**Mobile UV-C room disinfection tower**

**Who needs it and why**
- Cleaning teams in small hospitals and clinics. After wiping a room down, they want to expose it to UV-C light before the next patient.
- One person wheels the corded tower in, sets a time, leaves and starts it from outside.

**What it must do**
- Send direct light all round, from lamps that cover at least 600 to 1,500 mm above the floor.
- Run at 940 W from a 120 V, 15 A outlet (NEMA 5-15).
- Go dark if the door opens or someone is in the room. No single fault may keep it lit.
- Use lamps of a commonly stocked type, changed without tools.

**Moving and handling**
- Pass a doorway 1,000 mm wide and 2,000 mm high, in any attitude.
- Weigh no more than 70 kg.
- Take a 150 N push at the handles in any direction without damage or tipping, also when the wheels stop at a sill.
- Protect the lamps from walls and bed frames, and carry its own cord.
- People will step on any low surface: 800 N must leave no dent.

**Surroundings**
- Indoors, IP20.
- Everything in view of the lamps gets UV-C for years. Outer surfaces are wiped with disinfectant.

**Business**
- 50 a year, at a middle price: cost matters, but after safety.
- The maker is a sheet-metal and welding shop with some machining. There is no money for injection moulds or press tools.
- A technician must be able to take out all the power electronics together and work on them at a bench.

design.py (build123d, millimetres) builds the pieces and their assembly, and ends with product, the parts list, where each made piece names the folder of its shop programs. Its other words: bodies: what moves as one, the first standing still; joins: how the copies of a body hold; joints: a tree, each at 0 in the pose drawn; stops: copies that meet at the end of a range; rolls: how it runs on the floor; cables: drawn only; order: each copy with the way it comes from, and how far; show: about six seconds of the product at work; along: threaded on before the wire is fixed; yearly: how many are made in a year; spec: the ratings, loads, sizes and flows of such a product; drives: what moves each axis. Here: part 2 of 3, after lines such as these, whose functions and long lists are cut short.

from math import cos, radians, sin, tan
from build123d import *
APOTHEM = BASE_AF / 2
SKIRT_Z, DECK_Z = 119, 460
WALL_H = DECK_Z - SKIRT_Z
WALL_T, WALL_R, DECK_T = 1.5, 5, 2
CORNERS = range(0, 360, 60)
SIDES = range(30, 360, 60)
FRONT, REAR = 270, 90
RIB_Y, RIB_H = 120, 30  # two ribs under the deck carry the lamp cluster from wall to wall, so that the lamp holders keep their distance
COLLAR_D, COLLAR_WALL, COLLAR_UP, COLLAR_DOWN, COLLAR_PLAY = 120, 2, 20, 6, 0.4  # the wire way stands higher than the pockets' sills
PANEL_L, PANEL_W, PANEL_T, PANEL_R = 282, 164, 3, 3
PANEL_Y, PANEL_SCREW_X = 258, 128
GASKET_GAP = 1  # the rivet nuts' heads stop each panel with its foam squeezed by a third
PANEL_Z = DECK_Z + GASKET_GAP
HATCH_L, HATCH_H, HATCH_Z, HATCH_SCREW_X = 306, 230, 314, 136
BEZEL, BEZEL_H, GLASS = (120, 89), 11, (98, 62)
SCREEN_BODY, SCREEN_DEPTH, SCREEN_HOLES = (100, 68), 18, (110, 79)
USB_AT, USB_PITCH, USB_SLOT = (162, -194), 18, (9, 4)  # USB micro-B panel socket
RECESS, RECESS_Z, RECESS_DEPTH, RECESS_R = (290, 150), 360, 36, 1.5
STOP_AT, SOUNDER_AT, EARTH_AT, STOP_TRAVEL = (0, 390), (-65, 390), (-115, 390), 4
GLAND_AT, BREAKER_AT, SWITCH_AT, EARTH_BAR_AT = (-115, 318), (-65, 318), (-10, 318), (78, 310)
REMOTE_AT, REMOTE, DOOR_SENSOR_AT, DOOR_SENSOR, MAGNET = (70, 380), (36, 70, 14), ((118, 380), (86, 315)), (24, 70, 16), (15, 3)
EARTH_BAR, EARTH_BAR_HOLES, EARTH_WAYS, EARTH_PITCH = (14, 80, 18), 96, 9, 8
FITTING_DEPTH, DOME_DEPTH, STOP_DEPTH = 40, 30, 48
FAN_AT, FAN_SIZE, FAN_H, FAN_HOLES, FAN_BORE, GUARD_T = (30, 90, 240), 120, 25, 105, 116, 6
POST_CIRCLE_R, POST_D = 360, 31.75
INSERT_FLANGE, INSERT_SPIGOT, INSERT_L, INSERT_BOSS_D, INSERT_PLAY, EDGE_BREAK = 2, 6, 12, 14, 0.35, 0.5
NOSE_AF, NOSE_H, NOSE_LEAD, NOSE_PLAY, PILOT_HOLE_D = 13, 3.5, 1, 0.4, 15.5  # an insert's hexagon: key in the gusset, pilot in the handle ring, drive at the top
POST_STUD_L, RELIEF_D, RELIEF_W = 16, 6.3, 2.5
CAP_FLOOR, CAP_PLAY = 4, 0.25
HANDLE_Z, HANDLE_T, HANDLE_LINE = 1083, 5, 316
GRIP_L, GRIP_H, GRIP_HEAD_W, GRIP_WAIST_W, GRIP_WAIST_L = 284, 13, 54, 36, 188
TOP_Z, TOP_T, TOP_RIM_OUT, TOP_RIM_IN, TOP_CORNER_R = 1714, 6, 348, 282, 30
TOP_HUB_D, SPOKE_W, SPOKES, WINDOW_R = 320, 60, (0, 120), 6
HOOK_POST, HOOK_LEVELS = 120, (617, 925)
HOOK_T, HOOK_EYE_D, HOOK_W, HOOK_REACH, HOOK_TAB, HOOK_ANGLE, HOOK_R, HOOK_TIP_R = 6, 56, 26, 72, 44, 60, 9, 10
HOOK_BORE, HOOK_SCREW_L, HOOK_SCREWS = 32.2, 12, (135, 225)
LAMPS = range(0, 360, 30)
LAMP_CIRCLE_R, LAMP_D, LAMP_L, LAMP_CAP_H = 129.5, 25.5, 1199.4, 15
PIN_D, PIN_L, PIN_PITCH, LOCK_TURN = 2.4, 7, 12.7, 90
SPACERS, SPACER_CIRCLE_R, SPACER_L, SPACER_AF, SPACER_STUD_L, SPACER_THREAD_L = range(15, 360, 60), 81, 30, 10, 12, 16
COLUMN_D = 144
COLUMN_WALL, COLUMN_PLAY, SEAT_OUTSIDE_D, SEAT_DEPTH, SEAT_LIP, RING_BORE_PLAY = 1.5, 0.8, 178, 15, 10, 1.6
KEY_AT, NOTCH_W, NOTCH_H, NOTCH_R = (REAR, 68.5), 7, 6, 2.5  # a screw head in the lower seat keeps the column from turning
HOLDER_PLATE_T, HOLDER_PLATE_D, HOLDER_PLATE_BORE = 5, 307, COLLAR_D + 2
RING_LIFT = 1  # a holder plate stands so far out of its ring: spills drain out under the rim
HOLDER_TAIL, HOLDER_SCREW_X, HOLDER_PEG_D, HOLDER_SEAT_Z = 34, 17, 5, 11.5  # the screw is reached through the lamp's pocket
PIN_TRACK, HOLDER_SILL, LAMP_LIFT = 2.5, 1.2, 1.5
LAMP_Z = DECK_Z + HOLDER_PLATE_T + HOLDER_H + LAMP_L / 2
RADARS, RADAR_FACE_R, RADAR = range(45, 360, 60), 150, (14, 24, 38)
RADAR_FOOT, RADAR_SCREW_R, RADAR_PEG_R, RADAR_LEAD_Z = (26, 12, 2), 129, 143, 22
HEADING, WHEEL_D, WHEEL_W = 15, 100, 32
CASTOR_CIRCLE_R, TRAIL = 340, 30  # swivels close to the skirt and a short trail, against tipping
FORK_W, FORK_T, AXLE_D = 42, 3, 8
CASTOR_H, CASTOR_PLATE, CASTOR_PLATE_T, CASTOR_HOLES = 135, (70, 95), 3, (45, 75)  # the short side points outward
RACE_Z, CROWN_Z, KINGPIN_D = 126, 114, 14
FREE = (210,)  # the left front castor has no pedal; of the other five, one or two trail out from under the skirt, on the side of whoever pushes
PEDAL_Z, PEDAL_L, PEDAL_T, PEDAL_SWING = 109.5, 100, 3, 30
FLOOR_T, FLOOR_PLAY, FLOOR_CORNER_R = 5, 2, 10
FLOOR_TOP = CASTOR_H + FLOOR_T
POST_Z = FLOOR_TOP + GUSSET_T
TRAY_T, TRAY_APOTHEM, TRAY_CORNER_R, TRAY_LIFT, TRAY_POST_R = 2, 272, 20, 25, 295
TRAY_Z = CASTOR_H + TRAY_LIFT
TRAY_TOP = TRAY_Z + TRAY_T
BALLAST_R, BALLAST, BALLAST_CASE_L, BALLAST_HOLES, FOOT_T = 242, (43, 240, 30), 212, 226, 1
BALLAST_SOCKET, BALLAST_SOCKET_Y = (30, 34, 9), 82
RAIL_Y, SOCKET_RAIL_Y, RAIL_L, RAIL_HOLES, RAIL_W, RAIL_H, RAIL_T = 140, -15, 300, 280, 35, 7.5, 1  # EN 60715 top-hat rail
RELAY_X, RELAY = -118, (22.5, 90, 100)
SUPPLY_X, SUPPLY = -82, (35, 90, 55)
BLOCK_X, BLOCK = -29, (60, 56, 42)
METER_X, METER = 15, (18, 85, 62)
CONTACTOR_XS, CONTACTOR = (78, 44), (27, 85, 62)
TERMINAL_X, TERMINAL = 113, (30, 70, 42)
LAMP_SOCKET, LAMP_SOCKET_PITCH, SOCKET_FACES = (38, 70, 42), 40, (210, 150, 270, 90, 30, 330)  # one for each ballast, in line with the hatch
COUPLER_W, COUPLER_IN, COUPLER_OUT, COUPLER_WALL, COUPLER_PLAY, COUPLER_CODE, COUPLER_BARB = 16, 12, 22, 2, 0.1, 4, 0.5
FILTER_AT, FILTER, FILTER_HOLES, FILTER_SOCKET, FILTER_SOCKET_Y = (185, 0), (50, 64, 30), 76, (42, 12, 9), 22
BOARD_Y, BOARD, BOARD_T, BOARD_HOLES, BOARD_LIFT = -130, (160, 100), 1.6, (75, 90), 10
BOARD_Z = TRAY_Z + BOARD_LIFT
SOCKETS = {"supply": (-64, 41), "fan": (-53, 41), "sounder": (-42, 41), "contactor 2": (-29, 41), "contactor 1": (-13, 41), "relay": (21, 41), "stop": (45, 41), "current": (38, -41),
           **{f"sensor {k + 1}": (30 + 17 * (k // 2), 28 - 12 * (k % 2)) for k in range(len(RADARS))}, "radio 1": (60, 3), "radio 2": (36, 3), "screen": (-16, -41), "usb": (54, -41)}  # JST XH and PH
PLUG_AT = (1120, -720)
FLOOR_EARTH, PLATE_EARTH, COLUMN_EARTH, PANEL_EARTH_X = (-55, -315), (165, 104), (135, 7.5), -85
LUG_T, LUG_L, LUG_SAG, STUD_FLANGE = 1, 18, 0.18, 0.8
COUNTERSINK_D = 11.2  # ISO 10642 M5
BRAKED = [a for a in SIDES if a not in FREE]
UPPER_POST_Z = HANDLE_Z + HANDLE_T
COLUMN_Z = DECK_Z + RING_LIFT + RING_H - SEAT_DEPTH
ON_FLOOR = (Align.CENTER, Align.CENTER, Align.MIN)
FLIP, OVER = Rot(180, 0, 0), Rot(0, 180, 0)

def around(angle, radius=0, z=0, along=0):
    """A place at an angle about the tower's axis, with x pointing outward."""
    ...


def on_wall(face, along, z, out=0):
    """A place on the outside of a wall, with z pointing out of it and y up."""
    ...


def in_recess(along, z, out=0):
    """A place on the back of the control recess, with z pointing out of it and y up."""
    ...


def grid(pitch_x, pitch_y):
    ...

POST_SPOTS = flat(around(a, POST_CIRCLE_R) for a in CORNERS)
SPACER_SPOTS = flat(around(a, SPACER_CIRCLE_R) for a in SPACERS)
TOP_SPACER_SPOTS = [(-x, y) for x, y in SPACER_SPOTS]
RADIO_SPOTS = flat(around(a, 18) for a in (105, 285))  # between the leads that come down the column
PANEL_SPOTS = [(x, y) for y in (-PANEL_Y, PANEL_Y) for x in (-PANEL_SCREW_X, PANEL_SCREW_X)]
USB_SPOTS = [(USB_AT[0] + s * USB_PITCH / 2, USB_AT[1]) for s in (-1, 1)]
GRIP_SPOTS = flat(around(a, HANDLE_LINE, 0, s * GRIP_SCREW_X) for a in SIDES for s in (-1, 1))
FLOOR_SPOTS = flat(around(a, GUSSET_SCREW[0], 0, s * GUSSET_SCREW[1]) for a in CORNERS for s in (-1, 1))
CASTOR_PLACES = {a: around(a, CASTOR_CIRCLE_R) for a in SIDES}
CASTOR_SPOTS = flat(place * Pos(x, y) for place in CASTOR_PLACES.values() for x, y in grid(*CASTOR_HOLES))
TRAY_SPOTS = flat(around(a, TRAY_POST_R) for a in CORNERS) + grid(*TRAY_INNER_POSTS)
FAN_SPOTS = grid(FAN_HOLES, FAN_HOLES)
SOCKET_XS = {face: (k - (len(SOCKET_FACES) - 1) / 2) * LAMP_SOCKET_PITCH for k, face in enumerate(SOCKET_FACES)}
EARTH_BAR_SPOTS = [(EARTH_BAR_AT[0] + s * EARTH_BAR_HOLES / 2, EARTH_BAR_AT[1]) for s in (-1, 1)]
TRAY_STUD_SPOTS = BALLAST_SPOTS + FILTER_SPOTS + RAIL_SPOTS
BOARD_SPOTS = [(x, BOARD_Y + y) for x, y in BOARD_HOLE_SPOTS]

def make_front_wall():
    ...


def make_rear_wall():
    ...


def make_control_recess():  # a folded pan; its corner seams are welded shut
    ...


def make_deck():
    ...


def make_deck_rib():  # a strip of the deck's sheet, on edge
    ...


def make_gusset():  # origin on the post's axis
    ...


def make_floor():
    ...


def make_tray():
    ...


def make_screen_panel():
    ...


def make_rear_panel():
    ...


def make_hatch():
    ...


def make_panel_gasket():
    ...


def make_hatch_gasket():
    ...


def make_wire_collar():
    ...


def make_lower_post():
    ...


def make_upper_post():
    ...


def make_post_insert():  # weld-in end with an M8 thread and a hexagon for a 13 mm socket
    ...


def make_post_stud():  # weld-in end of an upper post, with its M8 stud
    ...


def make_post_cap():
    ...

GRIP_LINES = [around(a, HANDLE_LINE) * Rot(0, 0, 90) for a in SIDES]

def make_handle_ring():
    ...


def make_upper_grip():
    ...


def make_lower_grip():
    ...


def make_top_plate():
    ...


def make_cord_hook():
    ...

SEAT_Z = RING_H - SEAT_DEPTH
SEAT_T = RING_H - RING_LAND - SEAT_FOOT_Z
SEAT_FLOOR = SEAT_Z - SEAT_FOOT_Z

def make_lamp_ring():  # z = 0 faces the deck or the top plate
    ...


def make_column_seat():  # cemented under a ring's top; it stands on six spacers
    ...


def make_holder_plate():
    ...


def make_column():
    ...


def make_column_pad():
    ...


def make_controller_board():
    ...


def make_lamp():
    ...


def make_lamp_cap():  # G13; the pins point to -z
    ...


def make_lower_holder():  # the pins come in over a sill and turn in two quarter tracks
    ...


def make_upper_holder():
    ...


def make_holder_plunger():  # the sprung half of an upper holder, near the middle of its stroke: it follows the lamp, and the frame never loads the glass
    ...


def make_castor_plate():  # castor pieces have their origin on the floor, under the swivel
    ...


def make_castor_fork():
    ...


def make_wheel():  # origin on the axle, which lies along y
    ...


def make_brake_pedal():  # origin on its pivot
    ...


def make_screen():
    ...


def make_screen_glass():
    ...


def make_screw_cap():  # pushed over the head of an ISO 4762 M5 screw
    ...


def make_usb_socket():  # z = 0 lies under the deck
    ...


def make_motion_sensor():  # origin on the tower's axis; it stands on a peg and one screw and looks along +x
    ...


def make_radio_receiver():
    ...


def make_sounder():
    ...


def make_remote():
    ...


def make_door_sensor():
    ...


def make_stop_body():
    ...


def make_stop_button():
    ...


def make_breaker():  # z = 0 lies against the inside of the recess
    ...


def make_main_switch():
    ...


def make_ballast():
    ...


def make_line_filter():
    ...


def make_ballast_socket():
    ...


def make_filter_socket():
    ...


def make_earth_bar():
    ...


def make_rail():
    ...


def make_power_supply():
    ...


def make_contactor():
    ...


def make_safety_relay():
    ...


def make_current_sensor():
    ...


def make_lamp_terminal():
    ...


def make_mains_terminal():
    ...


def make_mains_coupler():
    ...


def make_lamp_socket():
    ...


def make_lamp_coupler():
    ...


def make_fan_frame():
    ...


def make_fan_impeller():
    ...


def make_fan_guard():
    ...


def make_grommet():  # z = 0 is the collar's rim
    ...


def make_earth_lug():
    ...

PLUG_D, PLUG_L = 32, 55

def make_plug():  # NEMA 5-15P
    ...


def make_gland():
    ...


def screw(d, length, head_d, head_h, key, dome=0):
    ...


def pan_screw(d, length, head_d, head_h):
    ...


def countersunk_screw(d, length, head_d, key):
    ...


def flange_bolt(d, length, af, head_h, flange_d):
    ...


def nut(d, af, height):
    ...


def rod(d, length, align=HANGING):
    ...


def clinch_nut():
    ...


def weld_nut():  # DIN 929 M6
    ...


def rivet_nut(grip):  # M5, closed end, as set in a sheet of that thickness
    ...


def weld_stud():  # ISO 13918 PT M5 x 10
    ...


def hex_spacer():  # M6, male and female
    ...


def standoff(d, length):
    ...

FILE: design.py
# ---------------------------------------------------------------- places

def at(spots, z, turn=Location()):
    return [Pos(x, y, z) * turn for x, y in spots]


RIB_PLACES = [on_wall(face, 0, DECK_Z - DECK_T - RIB_H / 2, RIB_Y - DECK_T - APOTHEM) for face in (FRONT, REAR)]
PLATE_PLACES = [Pos(0, 0, DECK_Z), Pos(0, 0, TOP_Z) * OVER]
LOWER_HOLDERS = [around(a, LAMP_CIRCLE_R, DECK_Z + HOLDER_PLATE_T) for a in LAMPS]
UPPER_HOLDERS = [around(a, LAMP_CIRCLE_R, TOP_Z - HOLDER_PLATE_T) * FLIP for a in LAMPS]
LAMP_CAP_PLACES = [around(a, LAMP_CIRCLE_R, LAMP_Z) * turn * Pos(0, 0, -LAMP_L / 2) for turn in (Location(), FLIP) for a in LAMPS]
SPACER_PLACES = [plate * p for plate in PLATE_PLACES for p in at(SPACER_SPOTS, HOLDER_PLATE_T)]
SEAT_PLACES = [plate * Pos(0, 0, HOLDER_PLATE_T + SPACER_L) for plate in PLATE_PLACES]
RADAR_PLACES = [PLATE_PLACES[1] * around(a, 0, HOLDER_PLATE_T) for a in RADARS]
INSERT_PLACES = at(POST_SPOTS, POST_Z) + at(POST_SPOTS, HANDLE_Z, FLIP) + at(POST_SPOTS, TOP_Z - CAP_FLOOR, FLIP)
HOOK_PLACES = [Pos(*POST_SPOTS[CORNERS.index(HOOK_POST)], z) * turn for z, turn in zip(HOOK_LEVELS, (FLIP, Location()))]
SWIVELS = {a: Pos(CASTOR_PLACES[a].position) * Rot(0, 0, HEADING) for a in SIDES}
AXLE, PIVOT = Pos(-TRAIL, 0, WHEEL_D / 2), Pos(-TRAIL, 0, PEDAL_Z)
SCREEN_PLACE = Pos(0, -PANEL_Y, PANEL_Z + PANEL_T)
STOP_PLACE, SOUNDER_PLACE, GLAND_PLACE = in_recess(*STOP_AT), in_recess(*SOUNDER_AT), in_recess(*GLAND_AT)
BREAKER_PLACE, SWITCH_PLACE = in_recess(*BREAKER_AT, -WALL_T), in_recess(*SWITCH_AT, -WALL_T)
EARTH_BAR_PLACE = in_recess(*EARTH_BAR_AT, -WALL_T) * FLIP * Rot(0, 0, 90)
FAN_PLACE = on_wall(*FAN_AT, -WALL_T) * FLIP
RADIO_PLACES = at(RADIO_SPOTS, TOP_Z + TOP_T)
DOOR_SENSOR_PLACES = [in_recess(*DOOR_SENSOR_AT[0]), in_recess(*DOOR_SENSOR_AT[1]) * Rot(0, 0, 90)]
USB_PLACE = Pos(*USB_AT, DECK_Z - DECK_T)
LOCK_NUT_PLACES = [place * Pos(0, 0, -t) * FLIP for place, t in ((STOP_PLACE, WALL_T), (SOUNDER_PLACE, WALL_T), *[(p, TOP_T) for p in RADIO_PLACES])]
HATCH_SCREWS = [(FRONT, x, HATCH_Z) for x in (-HATCH_SCREW_X, HATCH_SCREW_X)]
PANEL_SCREW_PLACES = at(PANEL_SPOTS, PANEL_Z + PANEL_T) + [on_wall(*s, GASKET_GAP + PANEL_T) for s in HATCH_SCREWS]
# Earth points: z stands on the inner face, and the lug points to -y. Pressed studs come through so much metal.
INWARD = Rot(0, 0, -90)
PRESSED_EARTHS = {"Control recess-1": (in_recess(*EARTH_AT, -WALL_T) * OVER, WALL_T),
                  "Floor-1": (Pos(*FLOOR_EARTH, FLOOR_TOP) * INWARD, FLOOR_T),
                  **{f"Holder plate-{k}": (p * around(*PLATE_EARTH, HOLDER_PLATE_T) * INWARD, HOLDER_PLATE_T) for k, p in enumerate(PLATE_PLACES, 1)},
                  "Column-1": (around(COLUMN_EARTH[0], COLUMN_D / 2 - COLUMN_WALL - LUG_SAG, COLUMN_Z + COLUMN_EARTH[1]) * Rot(-90, -90, 0), COLUMN_WALL + LUG_SAG)}
WELDED_EARTHS = {"Screen panel-1": Pos(PANEL_EARTH_X, -PANEL_Y, PANEL_Z) * FLIP,
                 "Rear panel-1": Pos(PANEL_EARTH_X, PANEL_Y, PANEL_Z) * OVER,
                 "Hatch-1": on_wall(FRONT, PANEL_EARTH_X, HATCH_Z, GASKET_GAP) * OVER}
LUG_PLACES = {name: p for name, (p, _) in PRESSED_EARTHS.items()} | {name: p * Pos(0, 0, STUD_FLANGE) for name, p in WELDED_EARTHS.items()}
RAIL_TOP = TRAY_TOP + RAIL_H
LAMP_SOCKET_PLACES = {face: Pos(x, SOCKET_RAIL_Y, RAIL_TOP) for face, x in SOCKET_XS.items()}
LAMP_COUPLER_PLACES = {face: p * Pos(0, 0, LAMP_SOCKET[2]) for face, p in LAMP_SOCKET_PLACES.items()}
MAINS_COUPLER_PLACE = Pos(TERMINAL_X, RAIL_Y, RAIL_TOP + TERMINAL[2])
PLUG_PLACE = Pos(*PLUG_AT, PLUG_D / 2) * Rot(90, 0, 0)

if __name__ == "__main__":
    gusset, gasket, lower_post, upper_post, post_insert, post_cap = make_gusset(), make_panel_gasket(), make_lower_post(), make_upper_post(), make_post_insert(), make_post_cap()
    upper_grip, lower_grip, cord_hook, lamp_ring, holder_plate = make_upper_grip(), make_lower_grip(), make_cord_hook(), make_lamp_ring(), make_holder_plate()
    lamp, lamp_cap, lower_holder, upper_holder, plunger = make_lamp(), make_lamp_cap(), make_lower_holder(), make_upper_holder(), make_holder_plunger()
    ballast, ballast_socket, filter_socket = make_ballast(), make_ballast_socket(), make_filter_socket()
    contactor, sensor, earth_lug, rail, lamp_socket, lamp_coupler = make_contactor(), make_motion_sensor(), make_earth_lug(), make_rail(), make_lamp_socket(), make_lamp_coupler()
    castor_plate, castor_fork, wheel, pedal, screw_cap = make_castor_plate(), make_castor_fork(), make_wheel(), make_brake_pedal(), make_screw_cap()
    m3x6, m3x8, m3x16, m4x8, m4x45 = pan_screw(3, 6, 5.6, 2.4), pan_screw(3, 8, 5.6, 2.4), pan_screw(3, 16, 5.6, 2.4), pan_screw(4, 8, 8, 3.1), screw(4, 45, 7, 4, 3)
    m5x16, m6x20, m8x20 = screw(5, 16, 8.5, 5, 4), screw(6, 20, 10.5, 3.3, 4, 2.6), screw(8, 20, 14, 4.4, 5, 3.6)
    m6_bolt, m8_bolt, grip_screw = flange_bolt(6, 16, 10, 6.6, 14.2), flange_bolt(8, 16, 13, 8.1, 17.9), countersunk_screw(5, 30, COUNTERSINK_D, 3)
    m4_nut, m5_nut, m12_nut, m22_nut = nut(4, 7, 5), nut(5, 8, 6.2), nut(12, 18, 6), nut(22, 27, 5)
    castor_nut, gusset_nut, deck_nut, hatch_nut = clinch_nut(), weld_nut(), rivet_nut(DECK_T), rivet_nut(WALL_T)
    post_stud, m4_stud, earth_stud, panel_stud = make_post_stud(), rod(4, 10, ON_FLOOR), rod(5, 15, ON_FLOOR), weld_stud()
    set_screw, tray_standoff, board_standoff = rod(3, HOOK_SCREW_L), standoff(4, TRAY_LIFT), standoff(3, BOARD_LIFT)
    column_seat, ring_spacer, magnet, deck_rib = make_column_seat(), hex_spacer(), rod(*MAGNET, ON_FLOOR), make_deck_rib()
    receiver, door_sensor = make_radio_receiver(), make_door_sensor()
    assembly = Compound(children=[
        Pos(0, 0, DECK_Z - DECK_T) * make_deck(),  # Deck-1
        Pos(0, 0, SKIRT_Z) * make_front_wall(),  # Front wall-1
        Pos(0, 0, SKIRT_Z) * make_rear_wall(),  # Rear wall-1
        in_recess(0, RECESS_Z, -WALL_T) * make_control_recess(),  # Control recess-1
        Pos(0, 0, DECK_Z - COLLAR_DOWN) * make_wire_collar(),  # Wire collar-1
        *[p * deck_rib for p in RIB_PLACES],  # Deck rib
        *[around(a, POST_CIRCLE_R, FLOOR_TOP) * gusset for a in CORNERS],  # Gusset
        *[p * gusset_nut for p in at(FLOOR_SPOTS, POST_Z)],  # Weld nut
        *[p * deck_nut for p in at(PANEL_SPOTS, DECK_Z)],  # Deck rivet nut
        *[on_wall(*s) * hatch_nut for s in HATCH_SCREWS],  # Hatch rivet nut
        *[Pos(0, y, DECK_Z) * gasket for y in (-PANEL_Y, PANEL_Y)],  # Panel gasket
        on_wall(FRONT, 0, HATCH_Z) * make_hatch_gasket(),  # Hatch gasket-1
        Pos(0, -PANEL_Y, PANEL_Z) * make_screen_panel(),  # Screen panel-1
        Pos(0, PANEL_Y, PANEL_Z) * make_rear_panel(),  # Rear panel-1
        on_wall(FRONT, 0, HATCH_Z, GASKET_GAP) * make_hatch(),  # Hatch-1
        *[p * m5x16 for p in PANEL_SCREW_PLACES],  # Panel screw
        *[p * screw_cap for p in PANEL_SCREW_PLACES],  # Screw cap
        SCREEN_PLACE * make_screen(),  # Screen-1
        SCREEN_PLACE * Pos(0, 0, BEZEL_H - 2) * make_screen_glass(),  # Screen glass-1
        *[SCREEN_PLACE * p * m3x8 for p in at(grid(*SCREEN_HOLES), -PANEL_T, FLIP)],  # Screen screw
        USB_PLACE * make_usb_socket(),  # USB socket-1
        *[p * m3x8 for p in at(USB_SPOTS, DECK_Z)],  # Socket screw
        STOP_PLACE * make_stop_body(),  # Stop switch-1
        STOP_PLACE * make_stop_button(),  # Stop button-1
        SOUNDER_PLACE * make_sounder(),  # Sounder-1
        *[p * receiver for p in RADIO_PLACES],  # Radio receiver
        *[p * m22_nut for p in LOCK_NUT_PLACES],  # Lock nut
        in_recess(*REMOTE_AT) * make_remote(),  # Remote-1
        in_recess(*REMOTE_AT) * magnet,  # Remote magnet-1
        *[p * door_sensor for p in DOOR_SENSOR_PLACES],  # Door sensor
        *[p * magnet for p in DOOR_SENSOR_PLACES],  # Door sensor magnet
        *[p * sensor for p in RADAR_PLACES],  # Motion sensor
        *[p * Pos(RADAR_SCREW_R, 0, RADAR_FOOT[2]) * m3x6 for p in RADAR_PLACES],  # Sensor screw
        BREAKER_PLACE * make_breaker(),  # Breaker-1
        SWITCH_PLACE * make_main_switch(),  # Main switch-1
        *[in_recess(*s) * m12_nut for s in (BREAKER_AT, SWITCH_AT)],  # Switch nut
        GLAND_PLACE * make_gland(),  # Gland-1
        in_recess(*GLAND_AT, -WALL_T) * FLIP * nut(16, 22, 5),  # Gland nut-1
        EARTH_BAR_PLACE * make_earth_bar(),  # Earth bar-1
        *[in_recess(*s) * FLIP * m4_stud for s in EARTH_BAR_SPOTS],  # Bar stud
        *[in_recess(*s, -WALL_T - FOOT_T) * FLIP * m4_nut for s in EARTH_BAR_SPOTS],  # Bar nut
        *[p * Pos(0, 0, -t) * earth_stud for p, t in PRESSED_EARTHS.values()],  # Earth stud
        *[p * panel_stud for p in WELDED_EARTHS.values()],  # Panel stud
        *[p * earth_lug for p in LUG_PLACES.values()],  # Earth lug
        *[p * Pos(0, 0, LUG_T) * m5_nut for p in LUG_PLACES.values()],  # Earth nut
        Pos(0, 0, DECK_Z + COLLAR_UP) * make_grommet(),  # Grommet-1
        PLUG_PLACE * make_plug(),  # Plug-1
        *[p * lower_post for p in at(POST_SPOTS, POST_Z + INSERT_FLANGE)],  # Lower post
        *[p * upper_post for p in at(POST_SPOTS, UPPER_POST_Z + INSERT_FLANGE)],  # Upper post
        *[p * post_insert for p in INSERT_PLACES],  # Post insert
        *[p * m8_bolt for p in at(POST_SPOTS, FLOOR_TOP, FLIP)],  # Post bolt
        *[p * post_stud for p in at(POST_SPOTS, UPPER_POST_Z)],  # Post stud
        *[p * post_cap for p in at(POST_SPOTS, TOP_Z, FLIP)],  # Post cap
        Pos(0, 0, HANDLE_Z) * make_handle_ring(),  # Handle ring-1
        *[Pos(0, 0, UPPER_POST_Z) * p * upper_grip for p in GRIP_LINES],  # Upper grip
        *[Pos(0, 0, HANDLE_Z) * p * FLIP * lower_grip for p in GRIP_LINES],  # Lower grip
        *[p * grip_screw for p in at(GRIP_SPOTS, UPPER_POST_Z + GRIP_H)],  # Grip screw
        *[p * cord_hook for p in HOOK_PLACES],  # Cord hook
        *[p * around(a, POST_D / 2 + HOOK_SCREW_L, HOOK_T / 2) * Rot(0, 90, 0) * set_screw for p in HOOK_PLACES for a in HOOK_SCREWS],  # Hook screw
        Pos(0, 0, TOP_Z) * make_top_plate(),  # Top plate-1
        *[p * m8x20 for p in at(POST_SPOTS, TOP_Z + TOP_T)],  # Top screw
        *[p * Pos(0, 0, RING_LIFT) * lamp_ring for p in PLATE_PLACES],  # Lamp ring
        *[p * column_seat for p in SEAT_PLACES],  # Column seat
        around(*KEY_AT, COLUMN_Z) * screw(4, 6, 7, 4, 3),  # Key screw-1
        *[p * ring_spacer for p in SPACER_PLACES],  # Ring spacer
        *[p * holder_plate for p in PLATE_PLACES],  # Holder plate
        *[p * m6x20 for p in at(SPACER_SPOTS, DECK_Z - DECK_T, FLIP) + at(TOP_SPACER_SPOTS, TOP_Z + TOP_T)],  # Ring screw
        *[p * lower_holder for p in LOWER_HOLDERS],  # Lower lamp holder
        *[p * upper_holder for p in UPPER_HOLDERS],  # Upper lamp holder
        *[p * plunger for p in UPPER_HOLDERS],  # Holder plunger
        *[p * Pos(-HOLDER_SCREW_X, 0, HOLDER_SEAT_Z) * m3x16 for p in LOWER_HOLDERS + UPPER_HOLDERS],  # Holder screw
        Pos(0, 0, COLUMN_Z) * make_column(),  # Column-1
        PLATE_PLACES[1] * Pos(0, 0, RING_LIFT + SEAT_Z) * make_column_pad(),  # Column pad-1
        *[around(a, LAMP_CIRCLE_R, LAMP_Z - LAMP_L / 2 + LAMP_CAP_H) * lamp for a in LAMPS],  # Lamp
        *[p * lamp_cap for p in LAMP_CAP_PLACES],  # Lamp cap
        Pos(0, 0, CASTOR_H) * make_floor(),  # Floor-1
        *[p * m6_bolt for p in at(FLOOR_SPOTS, CASTOR_H, FLIP)],  # Floor bolt
        *[CASTOR_PLACES[a] * castor_plate for a in FREE],  # Castor plate
        *[SWIVELS[a] * castor_fork for a in FREE],  # Castor fork
        *[SWIVELS[a] * AXLE * wheel for a in FREE],  # Castor wheel
        *[CASTOR_PLACES[a] * castor_plate for a in BRAKED],  # Brake castor plate
        *[SWIVELS[a] * castor_fork for a in BRAKED],  # Brake castor fork
        *[SWIVELS[a] * AXLE * wheel for a in BRAKED],  # Brake castor wheel
        *[SWIVELS[a] * PIVOT * pedal for a in BRAKED],  # Brake pedal
        *[p * m8_bolt for p in at(CASTOR_SPOTS, CASTOR_H - CASTOR_PLATE_T, FLIP)],  # Castor bolt
        *[p * castor_nut for p in at(CASTOR_SPOTS, FLOOR_TOP)],  # Castor nut
        FAN_PLACE * make_fan_frame(),  # Fan frame-1
        FAN_PLACE * make_fan_impeller(),  # Fan impeller-1
        on_wall(*FAN_AT) * make_fan_guard(),  # Fan filter-1
        FAN_PLACE * Pos(0, 0, FAN_H) * make_fan_guard(),  # Fan guard-1
        *[on_wall(*FAN_AT) * p * m4x45 for p in at(FAN_SPOTS, GUARD_T)],  # Fan screw
        *[FAN_PLACE * p * m4_nut for p in at(FAN_SPOTS, FAN_H + GUARD_T)],  # Fan nut
        *[p * tray_standoff for p in at(TRAY_SPOTS, CASTOR_H)],  # Tray standoff
        Pos(0, 0, TRAY_Z) * make_tray(),  # Tray-1
        *[p * m4x8 for p in at(TRAY_SPOTS, TRAY_TOP)],  # Tray screw
        *[around(a, BALLAST_R, TRAY_TOP) * ballast for a in SIDES],  # Ballast
        *[around(a, BALLAST_R, TRAY_TOP + BALLAST[2], s * BALLAST_SOCKET_Y) * ballast_socket for a in SIDES for s in (-1, 1)],  # Ballast socket
        Pos(*FILTER_AT, TRAY_TOP) * make_line_filter(),  # Line filter-1
        *[Pos(*FILTER_AT, TRAY_TOP + FILTER[2]) * Pos(0, s * FILTER_SOCKET_Y) * filter_socket for s in (-1, 1)],  # Filter socket
        *[Pos(0, y, TRAY_TOP) * rail for y in (RAIL_Y, SOCKET_RAIL_Y)],  # DIN rail
        *[p * m4_stud for p in at(TRAY_STUD_SPOTS, TRAY_Z)],  # Tray stud
        *[p * m4_nut for p in at(TRAY_STUD_SPOTS, TRAY_TOP + FOOT_T)],  # Tray nut
        Pos(RELAY_X, RAIL_Y, RAIL_TOP) * make_safety_relay(),  # Safety relay-1
        Pos(SUPPLY_X, RAIL_Y, RAIL_TOP) * make_power_supply(),  # Power supply-1
        Pos(BLOCK_X, RAIL_Y, RAIL_TOP) * make_lamp_terminal(),  # Lamp terminal-1
        Pos(METER_X, RAIL_Y, RAIL_TOP) * make_current_sensor(),  # Current sensor-1
        *[Pos(x, RAIL_Y, RAIL_TOP) * contactor for x in CONTACTOR_XS],  # Contactor
        Pos(TERMINAL_X, RAIL_Y, RAIL_TOP) * make_mains_terminal(),  # Mains terminal-1
        MAINS_COUPLER_PLACE * make_mains_coupler(),  # Mains coupler-1
        *[p * lamp_socket for p in LAMP_SOCKET_PLACES.values()],  # Lamp socket
        *[p * lamp_coupler for p in LAMP_COUPLER_PLACES.values()],  # Lamp coupler
        *[p * board_standoff for p in at(BOARD_SPOTS, TRAY_Z)],  # Board standoff
        Pos(0, BOARD_Y, BOARD_Z) * make_controller_board(),  # Controller board-1
        *[p * m3x6 for p in at(BOARD_SPOTS, BOARD_Z + BOARD_T)],  # Board screw
    ])


# ---------------------------------------------------------------- product

def point(place, x=0, y=0, z=0):
    return list((place * Pos(x, y, z)).position)


def copies(name, last, first=1):
    return [f"{name}-{k}" for k in range(first, last + 1)]


def thread(d, pitch, start, end, male=False):
    return {"male": male, "d": d, "pitch": pitch, "from": list(start), "to": list(end)}


def made(name, material, finish, **more):
    return {name: {"folder": name.lower().replace(" ", "_"), "material": material, "finish": finish, **more}}


def bought(name, what, finish=None, material=None, grams=None, **more):
    given = {"bought": what, "finish": finish, "material": material, "grams": grams, **more}
    return {name: {key: value for key, value in given.items() if value is not None}}


WHITE, SHEET_ALUMINIUM, STAINLESS = "#e6ecea paint", "aluminium 5052-H32", "stainless steel"
M8_BOLT, RIVET_NUT_THREAD = "serrated flange bolt DIN 6921 M8 x 16", [thread(5, 0.8, (0, 0, -4.5), (0, 0, -14.5))]
CASTOR, BRAKE_CASTOR = "swivel castor 100 mm, plate 95 x 70, 80 kg", "swivel castor 100 mm with total lock of wheel and swivel, plate 95 x 70, 80 kg"
LAMP, SCREEN = "UV-C germicidal lamp T8 G13 75 W, 1200 mm, ozone-free", "4.3 inch serial touch screen in bezel with M3 brass inserts, 5 V 1.3 W"
BALLAST_UNIT, FILTER_UNIT = "electronic ballast for two 75 W UV-C lamps, 120 V 152 W, preheat start", "mains line filter 250 V 16 A"
SPRUNG_HOLDER = "G13 plunger lamp holder, 6 mm of spring travel, sprung contacts, 600 V 2 A"
FAN, STOP = "axial fan 120 x 25 with brushless motor, 24 V 3 W", "emergency stop button 22 mm, latching, 2 NC, 24 V 3 A"
REMOTE_UNIT = "radio remote with start and stop keys, its own 3 V battery and a holding magnet"
DOOR_UNIT = "radio door sensor that signals steadily until the door moves, with its own 3 V battery and a holding magnet"
DOME_THREAD = [thread(22, 1, (0, 0, 0), (0, 0, -DOME_DEPTH), True)]

pieces = {
    **made("Deck", "structural steel S355", WHITE),
    **made("Deck rib", "structural steel S355", WHITE),
    **made("Front wall", "steel DC01", WHITE),

    **made("Rear wall", "steel DC01", WHITE),
    **made("Control recess", "steel DC01", WHITE),
    **made("Wire collar", "mild steel S235", WHITE),
    **made("Gusset", "mild steel S235", WHITE),
    **made("Floor", SHEET_ALUMINIUM, "aluminium"),
    **made("Tray", SHEET_ALUMINIUM, "aluminium"),
    **made("Screen panel", SHEET_ALUMINIUM, WHITE),
    **made("Rear panel", SHEET_ALUMINIUM, WHITE),
    **made("Hatch", SHEET_ALUMINIUM, WHITE),
    **made("Panel gasket", "foam", "grey rubber"),  # extra-soft silicone foam
    **made("Hatch gasket", "foam", "grey rubber"),  # extra-soft silicone foam
    **made("Lower post", "stainless steel 304", "polished stainless steel"),
    **made("Upper post", "stainless steel 304", "polished stainless steel"),
    **made("Post insert", "stainless steel 304", "polished stainless steel", threads=[thread(8, 1.25, (0, 0, -NOSE_H), (0, 0, INSERT_L))]),
    **made("Post stud", "stainless steel 304", "polished stainless steel", threads=[thread(8, 1.25, (0, 0, -RELIEF_W), (0, 0, -POST_STUD_L), True)]),
    **made("Post cap", "aluminium 6061-T6", "black anodised"),
    **made("Handle ring", SHEET_ALUMINIUM, WHITE),
    **made("Upper grip", "PA6", "#24272a plastic"),  # carbon black against the UV
    **made("Lower grip", "PA6", "#24272a plastic"),
    **made("Cord hook", SHEET_ALUMINIUM, WHITE),
    **made("Top plate", SHEET_ALUMINIUM, WHITE),
    **made("Lamp ring", "PC-ABS V0", WHITE),  # its metal-free paint keeps the UV off and lets the radar through
    **made("Column seat", "PC-ABS V0", "white plastic", threads=[*[thread(6, 1, (x, y, 0), (x, y, SEAT_T)) for x, y in SPACER_SPOTS],
                                                                 thread(4, 0.7, point(around(*KEY_AT)), point(around(*KEY_AT, SEAT_FLOOR)))]),
    **made("Holder plate", SHEET_ALUMINIUM, "aluminium"),
    **made("Column", "aluminium 6063-T6", "polished aluminium"),
    **made("Column pad", "foam", "grey rubber"),  # extra-soft silicone foam
    **made("Controller board", "FR4", "green plastic"),
    **bought("Lamp", LAMP, "#8ff2ff plastic", "glass", 125),
    **bought("Lamp cap", LAMP, "aluminium", "aluminium", 6),
    **bought("Lower lamp holder", "G13 quarter-turn lamp holder with sprung contacts, 600 V 2 A", "white plastic", "PBT-GF30 V0", 14),
    **bought("Upper lamp holder", SPRUNG_HOLDER, "white plastic", "PBT-GF30 V0", 10),
    **bought("Holder plunger", SPRUNG_HOLDER, "light grey plastic", "PBT-GF30 V0", 6),
    **bought("Ballast", BALLAST_UNIT, "black paint", "steel", 410),
    **bought("Ballast socket", BALLAST_UNIT, "white plastic", "PA6 V0", 6),
    **bought("Castor plate", CASTOR, "zinc steel", "steel", 190),
    **bought("Castor fork", CASTOR, "blackened steel", "steel", 230),
    **bought("Castor wheel", CASTOR, "#6a6e72 rubber", "PP", 170),
    **bought("Brake castor plate", BRAKE_CASTOR, "zinc steel", "steel", 190),
    **bought("Brake castor fork", BRAKE_CASTOR, "blackened steel", "steel", 230),
    **bought("Brake castor wheel", BRAKE_CASTOR, "#6a6e72 rubber", "PP", 170),
    **bought("Brake pedal", BRAKE_CASTOR, "blackened steel", "steel", 70),
    **bought("Screen", SCREEN, "black plastic", "ABS", 150, threads=[thread(3, 0.5, (x, y, 0), (x, y, 7)) for x, y in grid(*SCREEN_HOLES)]),
    **bought("Screen glass", SCREEN, "#2a6fd6 plastic", "glass", 18),
    **bought("USB socket", "USB micro-B panel socket with lead, 5 V", "black plastic", "PVC", 12, threads=[thread(3, 0.5, (x, 0, 0), (x, 0, -7)) for x in (-USB_PITCH / 2, USB_PITCH / 2)]),
    **bought("Stop switch", STOP, "yellow plastic", "PA6", 35, threads=[thread(22, 1, (0, 0, 0), (0, 0, -STOP_DEPTH), True)]),
    **bought("Stop button", STOP, "red plastic", "PA6", 12),
    **bought("Motion sensor", "radar presence sensor 24 GHz, field 150 x 120 degrees, 6 m, 24 V 0.5 W, contact closed while the room is empty", "black plastic", "PC V0", 15),
    **bought("Radio receiver", "radio receiver M22 for remote and one door sensor, a stop contact that opens when the sensor's signal fails and a start contact, 24 V 0.5 W", "white plastic", "PC", 25, threads=DOME_THREAD),
    **bought("Remote", REMOTE_UNIT, "dark grey plastic", "ABS", 35),
    **bought("Remote magnet", REMOTE_UNIT, "nickel", "neodymium magnet", 4),
    **bought("Door sensor", DOOR_UNIT, "white plastic", "ABS", 30),
    **bought("Door sensor magnet", DOOR_UNIT, "nickel", "neodymium magnet", 4),
    **bought("Sounder", "flashing buzzer M22, 85 dB, 24 V 0.5 W", "amber plastic", "PC", 20, threads=DOME_THREAD),
    **bought("Lock nut", "lock nut M22 x 1", "black plastic", "PA6", 3, threads=[thread(22, 1, (0, 0, 0), (0, 0, 5))]),
    **bought("Breaker", "thermal circuit breaker 15 A 250 V, push to reset", "black plastic", "PA6 V0", 25, threads=[thread(12, 1, (0, 0, 0), (0, 0, 11), True)]),
    **bought("Main switch", "two-pole toggle switch 20 A 250 V", "black plastic", "bakelite", 40, threads=[thread(12, 1, (0, 0, 0), (0, 0, 11), True)]),
    **bought("Line filter", FILTER_UNIT, "zinc steel", "steel", 190),
    **bought("Filter socket", FILTER_UNIT, "grey plastic", "PA6 V0", 5),
    **bought("Power supply", "DIN rail power supply 120 V to 24 V 1.5 A", "dark grey plastic", "PC V0", 120),
    **bought("Contactor", "DIN rail contactor, two-pole NO with an NC mirror contact, 25 A 250 V, coil 24 V DC 2 W", "light grey plastic", "PA6 V0", 160),
    **bought("Safety relay", "DIN rail safety relay, two channels, cross-short detection, edge-triggered reset, two NO outputs, 24 V 2 W", "yellow plastic", "PC V0", 170),
    **bought("Current sensor", "DIN rail AC current transducer, self-powered, 10 A gives 5 V", "light grey plastic", "PA6 V0", 70),
    **bought("Mains terminal", "DIN rail plug-in terminal block L N PE, coded, 24 A 600 V", "grey plastic", "PA6 V0", 50),
    **bought("Mains coupler", "coded latching plug L N PE, earth leading, 24 A 600 V", "orange plastic", "PA6 V0", 15),
    **bought("Lamp socket", "DIN rail plug-in terminal block, 8 poles, coded, 6 A 600 V", "grey plastic", "PA6 V0", 50),
    **bought("Lamp coupler", "coded latching plug, 8 poles, 6 A 600 V", "orange plastic", "PA6 V0", 20),
    **bought("Lamp terminal", "DIN rail distribution terminal block, 6 x L N PE, 24 A 600 V", "grey plastic", "PA6 V0", 100),
    **bought("Earth bar", f"earth terminal bar, {EARTH_WAYS} ways, 32 A", "brass", "brass", 50),
    **bought("DIN rail", f"top-hat rail 35 x 7.5, {RAIL_L} long", "zinc steel", "steel", 105),
    **bought("Fan frame", FAN, "black plastic", "PBT-GF30 V0", 110),
    **bought("Fan impeller", FAN, "black plastic", "PBT-GF30 V0", 50),
    **bought("Fan filter", "fan filter 120 mm, mat under a snap-off grille", "black plastic", "ABS V0", 35),
    **bought("Fan guard", "fan guard 120 mm", "black plastic", "ABS V0", 25),
    **bought("Grommet", "edge grommet for a 120 mm tube, silicone", "black rubber", "silicone", 12),
    **bought("Plug", "mains plug NEMA 5-15P, 125 V 15 A, moulded on its cord", "grey plastic", "PVC", 60),
    **bought("Earth lug", "tinned ring terminal M5, 2.5 mm2", "tin", "copper", 2),
    **bought("Screw cap", "push-on aluminium cap for an M5 socket screw", "aluminium", "aluminium", 2),
    **bought("Gland", "GLAND M16"),
    **bought("Gland nut", "gland lock nut M16 x 1.5", "grey plastic", "PA6", 2, threads=[thread(16, 1.5, (0, 0, 0), (0, 0, 5))]),
    **bought("Switch nut", "ISO4035 M12x1"),
    # Screws that have no locking nut or serrated head carry a locking patch; so do the post studs, where it also stops galling.
    **bought("Earth stud", "STUD M5x15"),
    **bought("Panel stud", "weld stud ISO 13918 PT M5 x 10, aluminium", "aluminium", SHEET_ALUMINIUM, 1, threads=[thread(5, 0.8, (0, 0, STUD_FLANGE), (0, 0, 10), True)]),
    **bought("Earth nut", "ISO7040 M5"),
    **bought("Weld nut", "weld nut DIN 929 M6, unplated", WHITE, "mild steel S235", 3, threads=[thread(6, 1, (0, 0, -0.7), (0, 0, 5))]),
    **bought("Deck rivet nut", "closed rivet nut M5, flat head, set in 2 mm", "zinc steel", "steel", 3, set=True, threads=RIVET_NUT_THREAD),
    **bought("Hatch rivet nut", "closed rivet nut M5, flat head, set in 1.5 mm", "zinc steel", "steel", 3, set=True, threads=RIVET_NUT_THREAD),
    **bought("Panel screw", "ISO4762 M5x16", STAINLESS),
    **bought("Screen screw", "ISO7045 M3x8"),
    **bought("Socket screw", "ISO7045 M3x8", STAINLESS),
    **bought("Post bolt", M8_BOLT, "zinc steel", "steel", 16, threads=[thread(8, 1.25, (0, 0, 0), (0, 0, -16), True)]),
    **bought("Grip screw", "ISO10642 M5x30", STAINLESS),
    **bought("Hook screw", f"ISO4026 M3x{HOOK_SCREW_L}", STAINLESS),
    **bought("Top screw", "ISO7380 M8x20", STAINLESS),
    **bought("Ring screw", "ISO7380 M6x20", STAINLESS),
    **bought("Ring spacer", f"hexagon spacer M6 x {SPACER_L}, male and female", "zinc steel", "steel", 18,
             threads=[thread(6, 1, (0, 0, 0), (0, 0, SPACER_THREAD_L)), thread(6, 1, (0, 0, SPACER_L), (0, 0, SPACER_L + SPACER_STUD_L), True)]),
    **bought("Key screw", "ISO4762 M4x6"),
    **bought("Holder screw", "ISO7045 M3x16"),
    **bought("Sensor screw", "ISO7045 M3x6"),
    **bought("Bar stud", "STUD M4x10"),
    **bought("Bar nut", "ISO10511 M4"),
    **bought("Floor bolt", "serrated flange bolt DIN 6921 M6 x 16", "zinc steel", "steel", 8, threads=[thread(6, 1, (0, 0, 0), (0, 0, -16), True)]),
    **bought("Castor bolt", M8_BOLT, "zinc steel", "steel", 16, threads=[thread(8, 1.25, (0, 0, 0), (0, 0, -16), True)]),
    **bought("Castor nut", "self-clinching nut M8", "zinc steel", "steel", 4, threads=[thread(8, 1.25, (0, 0, -2.2), (0, 0, 5.5))]),
    **bought("Fan screw", "ISO4762 M4x45"),
    **bought("Fan nut", "ISO10511 M4"),
    **bought("Tray standoff", f"STANDOFF M4x{TRAY_LIFT}"),
    **bought("Tray screw", "ISO7045 M4x8"),
    **bought("Tray stud", "STUD M4x10"),
    **bought("Tray nut", "ISO10511 M4"),
    **bought("Board standoff", "STANDOFF M3x10"),
    **bought("Board screw", "ISO7045 M3x6"),
}

UP, DOWN = [0, 0, 1], [0, 0, -1]


def way(angle):
    return [cos(radians(angle)), sin(radians(angle)), 0]


# Castors are numbered in the order of their walls, but the one without a pedal comes first; lamps are numbered by their pocket.
CASTORS = [(f"Castor plate-{k}", f"Castor fork-{k}", f"Castor wheel-{k}", None, a) for k, a in enumerate(FREE, 1)]
CASTORS += [(f"Brake castor plate-{k}", f"Brake castor fork-{k}", f"Brake castor wheel-{k}", f"Brake pedal-{k}", a) for k, a in enumerate(BRAKED, 1)]
TUBES = [[f"Lamp-{k}", f"Lamp cap-{k}", f"Lamp cap-{k + len(LAMPS)}"] for k in range(1, len(LAMPS) + 1)]

bodies, joints, stops = {"frame": ["Deck-1"]}, [], []
for k, (plate, fork, wheel_copy, pedal_copy, angle) in enumerate(CASTORS, 1):
    bodies |= {f"fork {k}": [fork], f"wheel {k}": [wheel_copy]}
    joints += [{"name": f"swivel {k}", "type": "hinge", "on": "frame", "moves": f"fork {k}", "at": point(SWIVELS[angle], z=RACE_Z), "axis": UP, "holds_by": "hand"},  # it trails freely
               {"name": f"wheel {k}", "type": "hinge", "on": f"fork {k}", "moves": f"wheel {k}", "at": point(SWIVELS[angle] * AXLE), "axis": way(HEADING + 90)}]
    if pedal_copy:
        bodies[f"pedal {k}"] = [pedal_copy]
        joints.append({"name": f"brake {k}", "type": "hinge", "on": f"fork {k}", "moves": f"pedal {k}", "at": point(SWIVELS[angle] * PIVOT), "axis": way(HEADING - 90),
                       "range": [0, PEDAL_SWING], "holds_by": [pedal_copy, fork]})  # over centre, by the castor's own spring
        stops += [{"joint": f"brake {k}", "at": 0, "between": [pedal_copy, fork]}, {"joint": f"brake {k}", "at": PEDAL_SWING, "between": [pedal_copy, wheel_copy]}]
for k, (tube_copies, angle) in enumerate(zip(TUBES, LAMPS), 1):
    bodies[f"lamp {k}"] = tube_copies
    joints.append({"name": f"lamp lock {k}", "type": "hinge", "on": "frame", "moves": f"lamp {k}", "at": point(around(angle, LAMP_CIRCLE_R, LAMP_Z - LAMP_L / 2 - PIN_L / 2)),
                   "axis": UP, "range": [0, LOCK_TURN], "holds_by": [f"Lamp cap-{k}", f"Lower lamp holder-{k}"]})  # by the holder's sprung contacts
    stops += [{"joint": f"lamp lock {k}", "at": end, "between": [f"Lamp cap-{k}", f"Lower lamp holder-{k}"]} for end in (0, LOCK_TURN)]
bodies |= {"impeller": ["Fan impeller-1"], "stop button": ["Stop button-1"]}
joints += [{"name": "fan", "type": "hinge", "on": "frame", "moves": "impeller", "at": point(FAN_PLACE, z=FAN_H / 2), "axis": way(FAN_AT[0])},  # anticlockwise from outside, it blows inward
           {"name": "stop", "type": "slide", "on": "frame", "moves": "stop button", "at": point(STOP_PLACE, z=8), "axis": way(FRONT), "range": [0, STOP_TRAVEL], "holds_by": ["Stop button-1", "Stop switch-1"]}]
stops += [{"joint": "stop", "at": end, "between": ["Stop button-1", "Stop switch-1"]} for end in (0, STOP_TRAVEL)]

RAIL_UNITS = ["Safety relay-1", "Power supply-1", "Lamp terminal-1", "Current sensor-1", "Contactor-2", "Contactor-1", "Mains terminal-1"]
GUSSET_WALLS = ["Front wall-1", "Rear wall-1", "Rear wall-1", "Front wall-1", "Front wall-1", "Front wall-1"]
joins = [
    ["Front wall-1", "Deck-1", "weld"], ["Rear wall-1", "Deck-1", "weld"], ["Rear wall-1", "Front wall-1", "weld"],  # TIG; the butt seams are ground flush
    ["Control recess-1", "Rear wall-1", "weld"], ["Wire collar-1", "Deck-1", "weld"],  # TIG all round, from inside
    *[[rib, sheet, "weld"] for rib in copies("Deck rib", 2) for sheet in ("Deck-1", "Front wall-1")],  # TIG with the deck clamped flat: staggered stitches, 25 in 100 a side, and a fillet at each end
    *[[g, wall, "weld"] for g, wall in zip(copies("Gusset", 6), GUSSET_WALLS)],  # TIG fillets, in a jig that pins each under its hole in the deck
    *[[n, f"Gusset-{k // 2 + 1}", "weld"] for k, n in enumerate(copies("Weld nut", 12))],  # projection welds
    *[[n, "Deck-1", "stake"] for n in copies("Deck rivet nut", 4)],  # upset by the setting tool
    *[[n, "Front wall-1", "stake"] for n in copies("Hatch rivet nut", 2)],
    *[[s, carrier, "press"] for s, carrier in zip(copies("Earth stud", 5), PRESSED_EARTHS)],  # self-clinching, as are the tray's studs, the standoffs and the castor nuts
    *[[s, carrier, "weld"] for s, carrier in zip(copies("Panel stud", 3), WELDED_EARTHS)],  # capacitor discharge, which leaves the outer face unmarked
    ["Panel gasket-1", "Deck-1", "glue"], ["Panel gasket-2", "Deck-1", "glue"], ["Hatch gasket-1", "Front wall-1", "glue"], ["Column pad-1", "Column seat-2", "glue"],  # adhesive backing
    ["Grommet-1", "Wire collar-1", "glue"],  # silicone
    *[join for unit, k in (("Remote", 1), ("Door sensor", 1), ("Door sensor", 2))
      for join in ([f"{unit} magnet-{k}", f"{unit}-{k}", "glue"], [f"{unit} magnet-{k}", "Control recess-1", "magnet"])],  # stowed; the operator takes out the remote and hangs both sensors on the door
    *[[seat, ring, "glue"] for seat, ring in zip(copies("Column seat", 2), copies("Lamp ring", 2))],  # solvent cement, on the skimmed land
    *[[s, "Control recess-1", "press"] for s in copies("Bar stud", 2)],
    *[[cap, s, "press"] for cap, s in zip(copies("Screw cap", 6), copies("Panel screw", 6))],
    *[[i, post, "weld"] for i, post in zip(copies("Post insert", 18) + copies("Post stud", 6), 2 * copies("Lower post", 6) + 2 * copies("Upper post", 6))],  # TIG all round, polished flush
    *[[s, "Floor-1", "press"] for s in copies("Tray standoff", 10) + copies("Castor nut", 24)],
    *[[s, "Tray-1", "press"] for s in copies("Board standoff", 6) + copies("Tray stud", 18)],
    *[[unit, "DIN rail-1", "snap"] for unit in RAIL_UNITS],  # each has its own rail clip
    *[[unit, "DIN rail-2", "snap"] for unit in copies("Lamp socket", 6)],
    *[[plug, unit, "snap"] for plug, unit in zip(["Mains coupler-1", *copies("Lamp coupler", 6)], ["Mains terminal-1", *copies("Lamp socket", 6)])],  # latched
]


def put(what, source=None, travel=30):
    return {"put": what if isinstance(what, list) else [what], **({"from": source, "travel": travel} if source else {})}


def feed(what, *moves):
    """A way in of several straight moves (direction, distance), from the piece's place outward."""
    return {**put(what), "path": [[distance * c for c in direction] for direction, distance in moves]}


def group(name, *steps):
    return {"group": name, "steps": list(steps)}


def earth(carrier, inner):
    """The lug and the nut of that piece's earth stud, from its inner side."""
    k = list(LUG_PLACES).index(carrier) + 1
    return put(f"Earth lug-{k}", inner, 20), put(f"Earth nut-{k}", inner, 20)


def castor_bolt(bolt, spot):
    """From below; a fork that trails under it is swung aside."""
    _, *swinging, angle = min(CASTORS, key=lambda castor: (SWIVELS[castor[4]].position - Vector(spot)).length)
    behind, beside, _ = point(SWIVELS[angle].inverse(), *spot)
    step = put(bolt, DOWN, CASTOR_H)
    if behind < FORK_W / 2 and abs(beside) < FORK_W:
        step["aside"] = {part: [(FORK_W - abs(beside)) * c for c in way(HEADING + (90 if beside < 0 else -90))] for part in swinging if part}
    return step


FAN_OUT, FAN_IN = way(FAN_AT[0]), way(FAN_AT[0] + 180)

order = [
    # the welded shell and its fittings
    put("Deck-1"), put("Wire collar-1", UP), put("Front wall-1", DOWN),
    group("rear wall", put("Rear wall-1"), put("Control recess-1", way(FRONT))), put("@rear wall", way(REAR), 60), put(copies("Deck rib", 2), DOWN, WALL_H),
    *[step for k in range(1, 7) for step in (group(f"gusset {k}", put(f"Gusset-{k}"), put(copies("Weld nut", 2 * k, 2 * k - 1), UP)), put(f"@gusset {k}", DOWN, 40))],
    put(["Earth stud-1", *copies("Bar stud", 2)], way(REAR), 60), put(copies("Deck rivet nut", 4), UP), put(copies("Hatch rivet nut", 2), way(FRONT)),
    *[feed(part, (way(FRONT), 120), (DOWN, WALL_H)) for part in ("Earth lug-1", "Earth nut-1", "Earth bar-1", copies("Bar nut", 2), ["Breaker-1", "Main switch-1"])],
    put(["Gland-1", *copies("Switch nut", 2)], way(REAR), 60), put(["Stop switch-1", "Stop button-1"], way(REAR), 90), put("Sounder-1", way(REAR), 90),
    feed(["Gland nut-1", *copies("Lock nut", 2)], (way(FRONT), 120), (DOWN, WALL_H)),
    feed(["Fan frame-1", "Fan impeller-1"], (FAN_IN, 110), (DOWN, WALL_H)), put("Fan filter-1", FAN_OUT), put(copies("Fan screw", 4), FAN_OUT, 50),
    *[feed(part, (FAN_IN, 110), (DOWN, WALL_H)) for part in ("Fan guard-1", copies("Fan nut", 4))],
    put("USB socket-1", DOWN), put(copies("Socket screw", 2), UP), put(copies("Panel gasket", 2), UP), put("Hatch gasket-1", way(FRONT)),
    # the lower lamp ring
    group("lower holders", put("Holder plate-1"), put("Earth stud-3", DOWN), *earth("Holder plate-1", UP), put(copies("Lower lamp holder", 12), UP), put(copies("Holder screw", 12), UP)),
    put("@lower holders", UP), put("Grommet-1", UP),
    group("lower ring", put("Lamp ring-1"), put("Column seat-1", DOWN, 60), put("Key screw-1", UP), put(copies("Ring spacer", 6), DOWN, 50)), put("@lower ring", UP, 60), put(copies("Ring screw", 6), DOWN),
    # posts, hooks and handle ring: a gusset holds its lower post by the hexagon, and a socket on the top hexagon screws the upper post home, to 10 N m
    *[step for k in range(1, 7) for step in (
        group(f"lower post {k}", put(f"Lower post-{k}"), put(f"Post insert-{k}", DOWN), put(f"Post insert-{k + 6}", UP)), put(f"@lower post {k}", UP, WALL_H))],
    put(copies("Post bolt", 6), DOWN),
    put(copies("Cord hook", 2), UP, HANDLE_Z - DECK_Z), put(["Hook screw-2", "Hook screw-3"], way(HOOK_SCREWS[0])), put(["Hook screw-1", "Hook screw-4"], way(HOOK_SCREWS[1])),
    group("handle", put("Handle ring-1"), put(copies("Lower grip", 6), DOWN), put(copies("Upper grip", 6), UP), put(copies("Grip screw", 12), UP, 40)),
    put("@handle", UP),
    *[step for k in range(1, 7) for step in (
        group(f"upper post {k}", put(f"Upper post-{k}"), put(f"Post stud-{k}", DOWN), put(f"Post insert-{k + 12}", UP)), put(f"@upper post {k}", UP))],
    # column, upper lamp ring and top plate
    group("column", put("Column-1"), put("Earth stud-5", way(COLUMN_EARTH[0])),
          *[feed(part, (way(COLUMN_EARTH[0] + 180), 40), (DOWN, 40)) for part in ("Earth lug-5", "Earth nut-5")]),
    put("@column", UP),
    group("upper ring", put("Lamp ring-2"), put("Column seat-2", UP, 60), put(copies("Ring spacer", 12, 7), UP, 50), put("Column pad-1", DOWN)), put("@upper ring", UP),
    group("upper holders", put("Holder plate-2"), put("Earth stud-4", UP), *earth("Holder plate-2", DOWN),
          put(copies("Upper lamp holder", 12) + copies("Holder plunger", 12), DOWN), put(copies("Holder screw", 24, 13), DOWN),
          put(copies("Motion sensor", 6), DOWN), put(copies("Sensor screw", 6), DOWN, 45)),
    put("@upper holders", UP, 50), put(copies("Post cap", 6), UP),
    group("top", put("Top plate-1"), put(copies("Radio receiver", 2), UP, 40), put(copies("Lock nut", 4, 3), DOWN, 40)),
    put("@top", UP, 40), put(copies("Top screw", 6), UP), put(copies("Ring screw", 12, 7), UP),
    # the chassis, built and wired on the bench
    group("chassis", put("Floor-1"), put([*copies("Tray standoff", 10), "Earth stud-2"], DOWN), put(copies("Castor nut", 24), UP), *earth("Floor-1", UP),
          *[put([c for c in castor[:4] if c], DOWN) for castor in CASTORS],
          *[castor_bolt(bolt, spot) for bolt, spot in zip(copies("Castor bolt", 24), CASTOR_SPOTS)],
          group("tray", put("Tray-1"), put(copies("Board standoff", 6) + copies("Tray stud", 18), DOWN),
                put(copies("Ballast", 6) + copies("Ballast socket", 12), UP), put(["Line filter-1", *copies("Filter socket", 2)], UP), put(copies("DIN rail", 2), UP), put(copies("Tray nut", 18), UP),
                put(RAIL_UNITS, UP), put(copies("Lamp socket", 6), UP), put("Controller board-1", UP), put(copies("Board screw", 6), UP)),
          put("@tray", UP), put(copies("Tray screw", 10), UP)),
    put("@chassis", DOWN, 160), put(copies("Floor bolt", 12), DOWN),
    # the shell's harness is plugged in through the hatch
    feed("Mains coupler-1", (UP, 60), (way(180), 40), (way(FRONT), 570)), feed(copies("Lamp coupler", 6), (UP, 40), (way(FRONT), 410)),
    # panels
    group("screen", put("Screen panel-1"), put("Panel stud-1", DOWN), *earth("Screen panel-1", DOWN), put(["Screen-1", "Screen glass-1"], UP), put(copies("Screen screw", 4), DOWN)), put("@screen", UP),
    group("rear panel", put("Rear panel-1"), put("Panel stud-2", DOWN), *earth("Rear panel-1", DOWN)), put("@rear panel", UP),
    *[feed(copies(name, last, last - 1), (UP, 30), (way(side), 150)) for name in ("Panel screw", "Screw cap") for last, side in ((2, FRONT), (4, REAR))],
    group("hatch", put("Hatch-1"), put("Panel stud-3", way(REAR)), *earth("Hatch-1", way(REAR))),
    put("@hatch", way(FRONT)), put(copies("Panel screw", 6, 5), way(FRONT)), put(copies("Screw cap", 6, 5), way(FRONT)),
    # each lamp comes down through a window of the top plate, slides into its pockets and takes a quarter turn;
    # under a low ceiling it is tilted in from below the handle ring instead
    *[{**feed(tube_copies, (UP, LAMP_LIFT), (way(angle), 70), *[(way(angle + 90), SPOKE_W)] * (angle % 180 in SPOKES), (UP, TOP_Z - DECK_Z)),
       "turn": {"at": point(around(angle, LAMP_CIRCLE_R, LAMP_Z)), "axis": UP, "angle": LOCK_TURN}, "aside": {plunger_copy: [0, 0, LAMP_LIFT]}}
      for tube_copies, plunger_copy, angle in zip(TUBES, copies("Holder plunger", 12), LAMPS)],
    *[put([f"{unit}-{k}", f"{unit} magnet-{k}"], way(REAR), 60) for unit, k in (("Remote", 1), ("Door sensor", 1), ("Door sensor", 2))], put("Plug-1", UP),
]


def cable(d, colour, *corners, bend=4):
    """A cable along straight runs between corners, rounded to a radius of so many diameters."""
    corners = [Vector(*c) for c in corners]
    runs = [(b - a).normalized() for a, b in zip(corners, corners[1:])]
    through = [(corners[0], runs[0])]
    for corner, before, after in zip(corners[1:], runs, runs[1:]):
        reach = bend * d * tan(radians(before.get_angle(after)) / 2)
        through += [(corner - before * reach, before), (corner + after * reach, after)]
    through.append((corners[-1], runs[-1]))
    return {"d": d, "finish": f"{colour} rubber", "through": [["frame", list(p), list(heading)] for p, heading in through]}


def hop(d, colour, start, end, level):
    """From one upright terminal to another, across at the given level."""
    return cable(d, colour, start, (*start[:2], level), (*end[:2], level), end)


def slack(d, colour, first, last, *points):
    """A cable that lies in easy curves through its points, with the headings first and last at its ends."""
    points = [Vector(*p) for p in points]
    headings = [first, *[list(((b - a).normalized() + (c - b).normalized()).normalized()) for a, b, c in zip(points, points[1:], points[2:])], last]
    return {"d": d, "finish": f"{colour} rubber", "through": [["frame", list(p), heading] for p, heading in zip(points, headings)]}


def rail_terminal(x, unit, dx, dy, rail_y=RAIL_Y):
    return (x + dx, rail_y + dy, RAIL_TOP + unit[2] - 12)


def ballast_terminal(face, dx, along):
    return point(around(face, BALLAST_R + dx, TRAY_TOP + BALLAST[2] + BALLAST_SOCKET[2], along))


def coupler_terminal(colour):
    return point(MAINS_COUPLER_PLACE, MAINS_POLES[colour], 0, COUPLER_OUT)


def filter_terminal(dx, side):
    return (FILTER_AT[0] + dx, FILTER_AT[1] + side * FILTER_SOCKET_Y, TRAY_TOP + FILTER[2] + FILTER_SOCKET[2])


def socket(name, dx=0):
    return (SOCKETS[name][0] + dx, BOARD_Y + SOCKETS[name][1], BOARD_Z + BOARD_T)


def from_wall(d, colour, start, end, drop=0):
    """From the back of a fitting in the recess, inward, dropping under its neighbours, then down onto an upright terminal."""
    return cable(d, colour, start, (start[0], start[1] - 6 * d, start[2]), (*end[:2], start[2] - drop), end)


def link(colour, start, end, y):
    """Between the backs of two fittings in the recess, across at the given depth."""
    return cable(CORE_D, colour, start, (start[0], y, start[2]), (end[0], y, end[2]), end)


def back(place, dx=0, dy=0, depth=FITTING_DEPTH):
    return point(place, dx, dy, -depth)


def earth_way(k):
    return point(EARTH_BAR_PLACE, 0, (k - (EARTH_WAYS - 1) / 2) * EARTH_PITCH, EARTH_BAR[2])


def from_lug(carrier, ahead=0, inward=0):
    return point(LUG_PLACES[carrier], 0, -LUG_L - ahead, 2.5 + inward)


def earth_lead(carrier, k, *corners):
    """From that piece's lug, round the corners, to its way of the earth bar."""
    x, y, z = earth_way(k)
    return cable(CORE_D, "green", from_lug(carrier), *corners, (x, y - 50, z), (x, y, z))


def earth_loop(carrier, k, *points):
    """A panel's earth lead, with slack to lay the panel aside."""
    heading = list((Vector(*from_lug(carrier, 1)) - Vector(*from_lug(carrier))).normalized())
    x, y, z = earth_way(k)
    return slack(CORE_D, "green", heading, way(REAR), from_lug(carrier), *points, (x, y - 40, z), (x, y, z))


def polar(angle, *stations):
    return [point(around(angle, radius, z)) for radius, z in stations]


def lamp_leads(angle, face, side):
    """One lamp's two leads from its ballast's coupler: over the collar to its lower holder, and up the column to its upper one."""
    tail, leads = LAMP_CIRCLE_R - HOLDER_TAIL, []
    lower = polar(angle, (tail, DECK_Z + 12), (84, DECK_Z + 12), (70, OVER_COLLAR), (46, OVER_COLLAR), (46, 420))
    upper = polar(angle, (tail, TOP_Z - 12), (32, TOP_Z - 12), (32, 410))
    for corners, dy in ((lower, -4), (upper, 4)):
        x, y, z = point(LAMP_COUPLER_PLACES[face], 9 * side, dy, COUPLER_OUT)
        leads.append(cable(LAMP_WIRE, "white", *corners, (x, y + 70, 340), (x, y, z + 45), (x, y, z)))  # with slack to draw the coupler
    return leads


def down_the_column(name, *corners):
    """A screened lead from the top, round the corners, down to its socket on the board."""
    return cable(SIGNAL_D, "grey", *corners, (*corners[-1][:2], 400), (*socket(name)[:2], 320), socket(name))
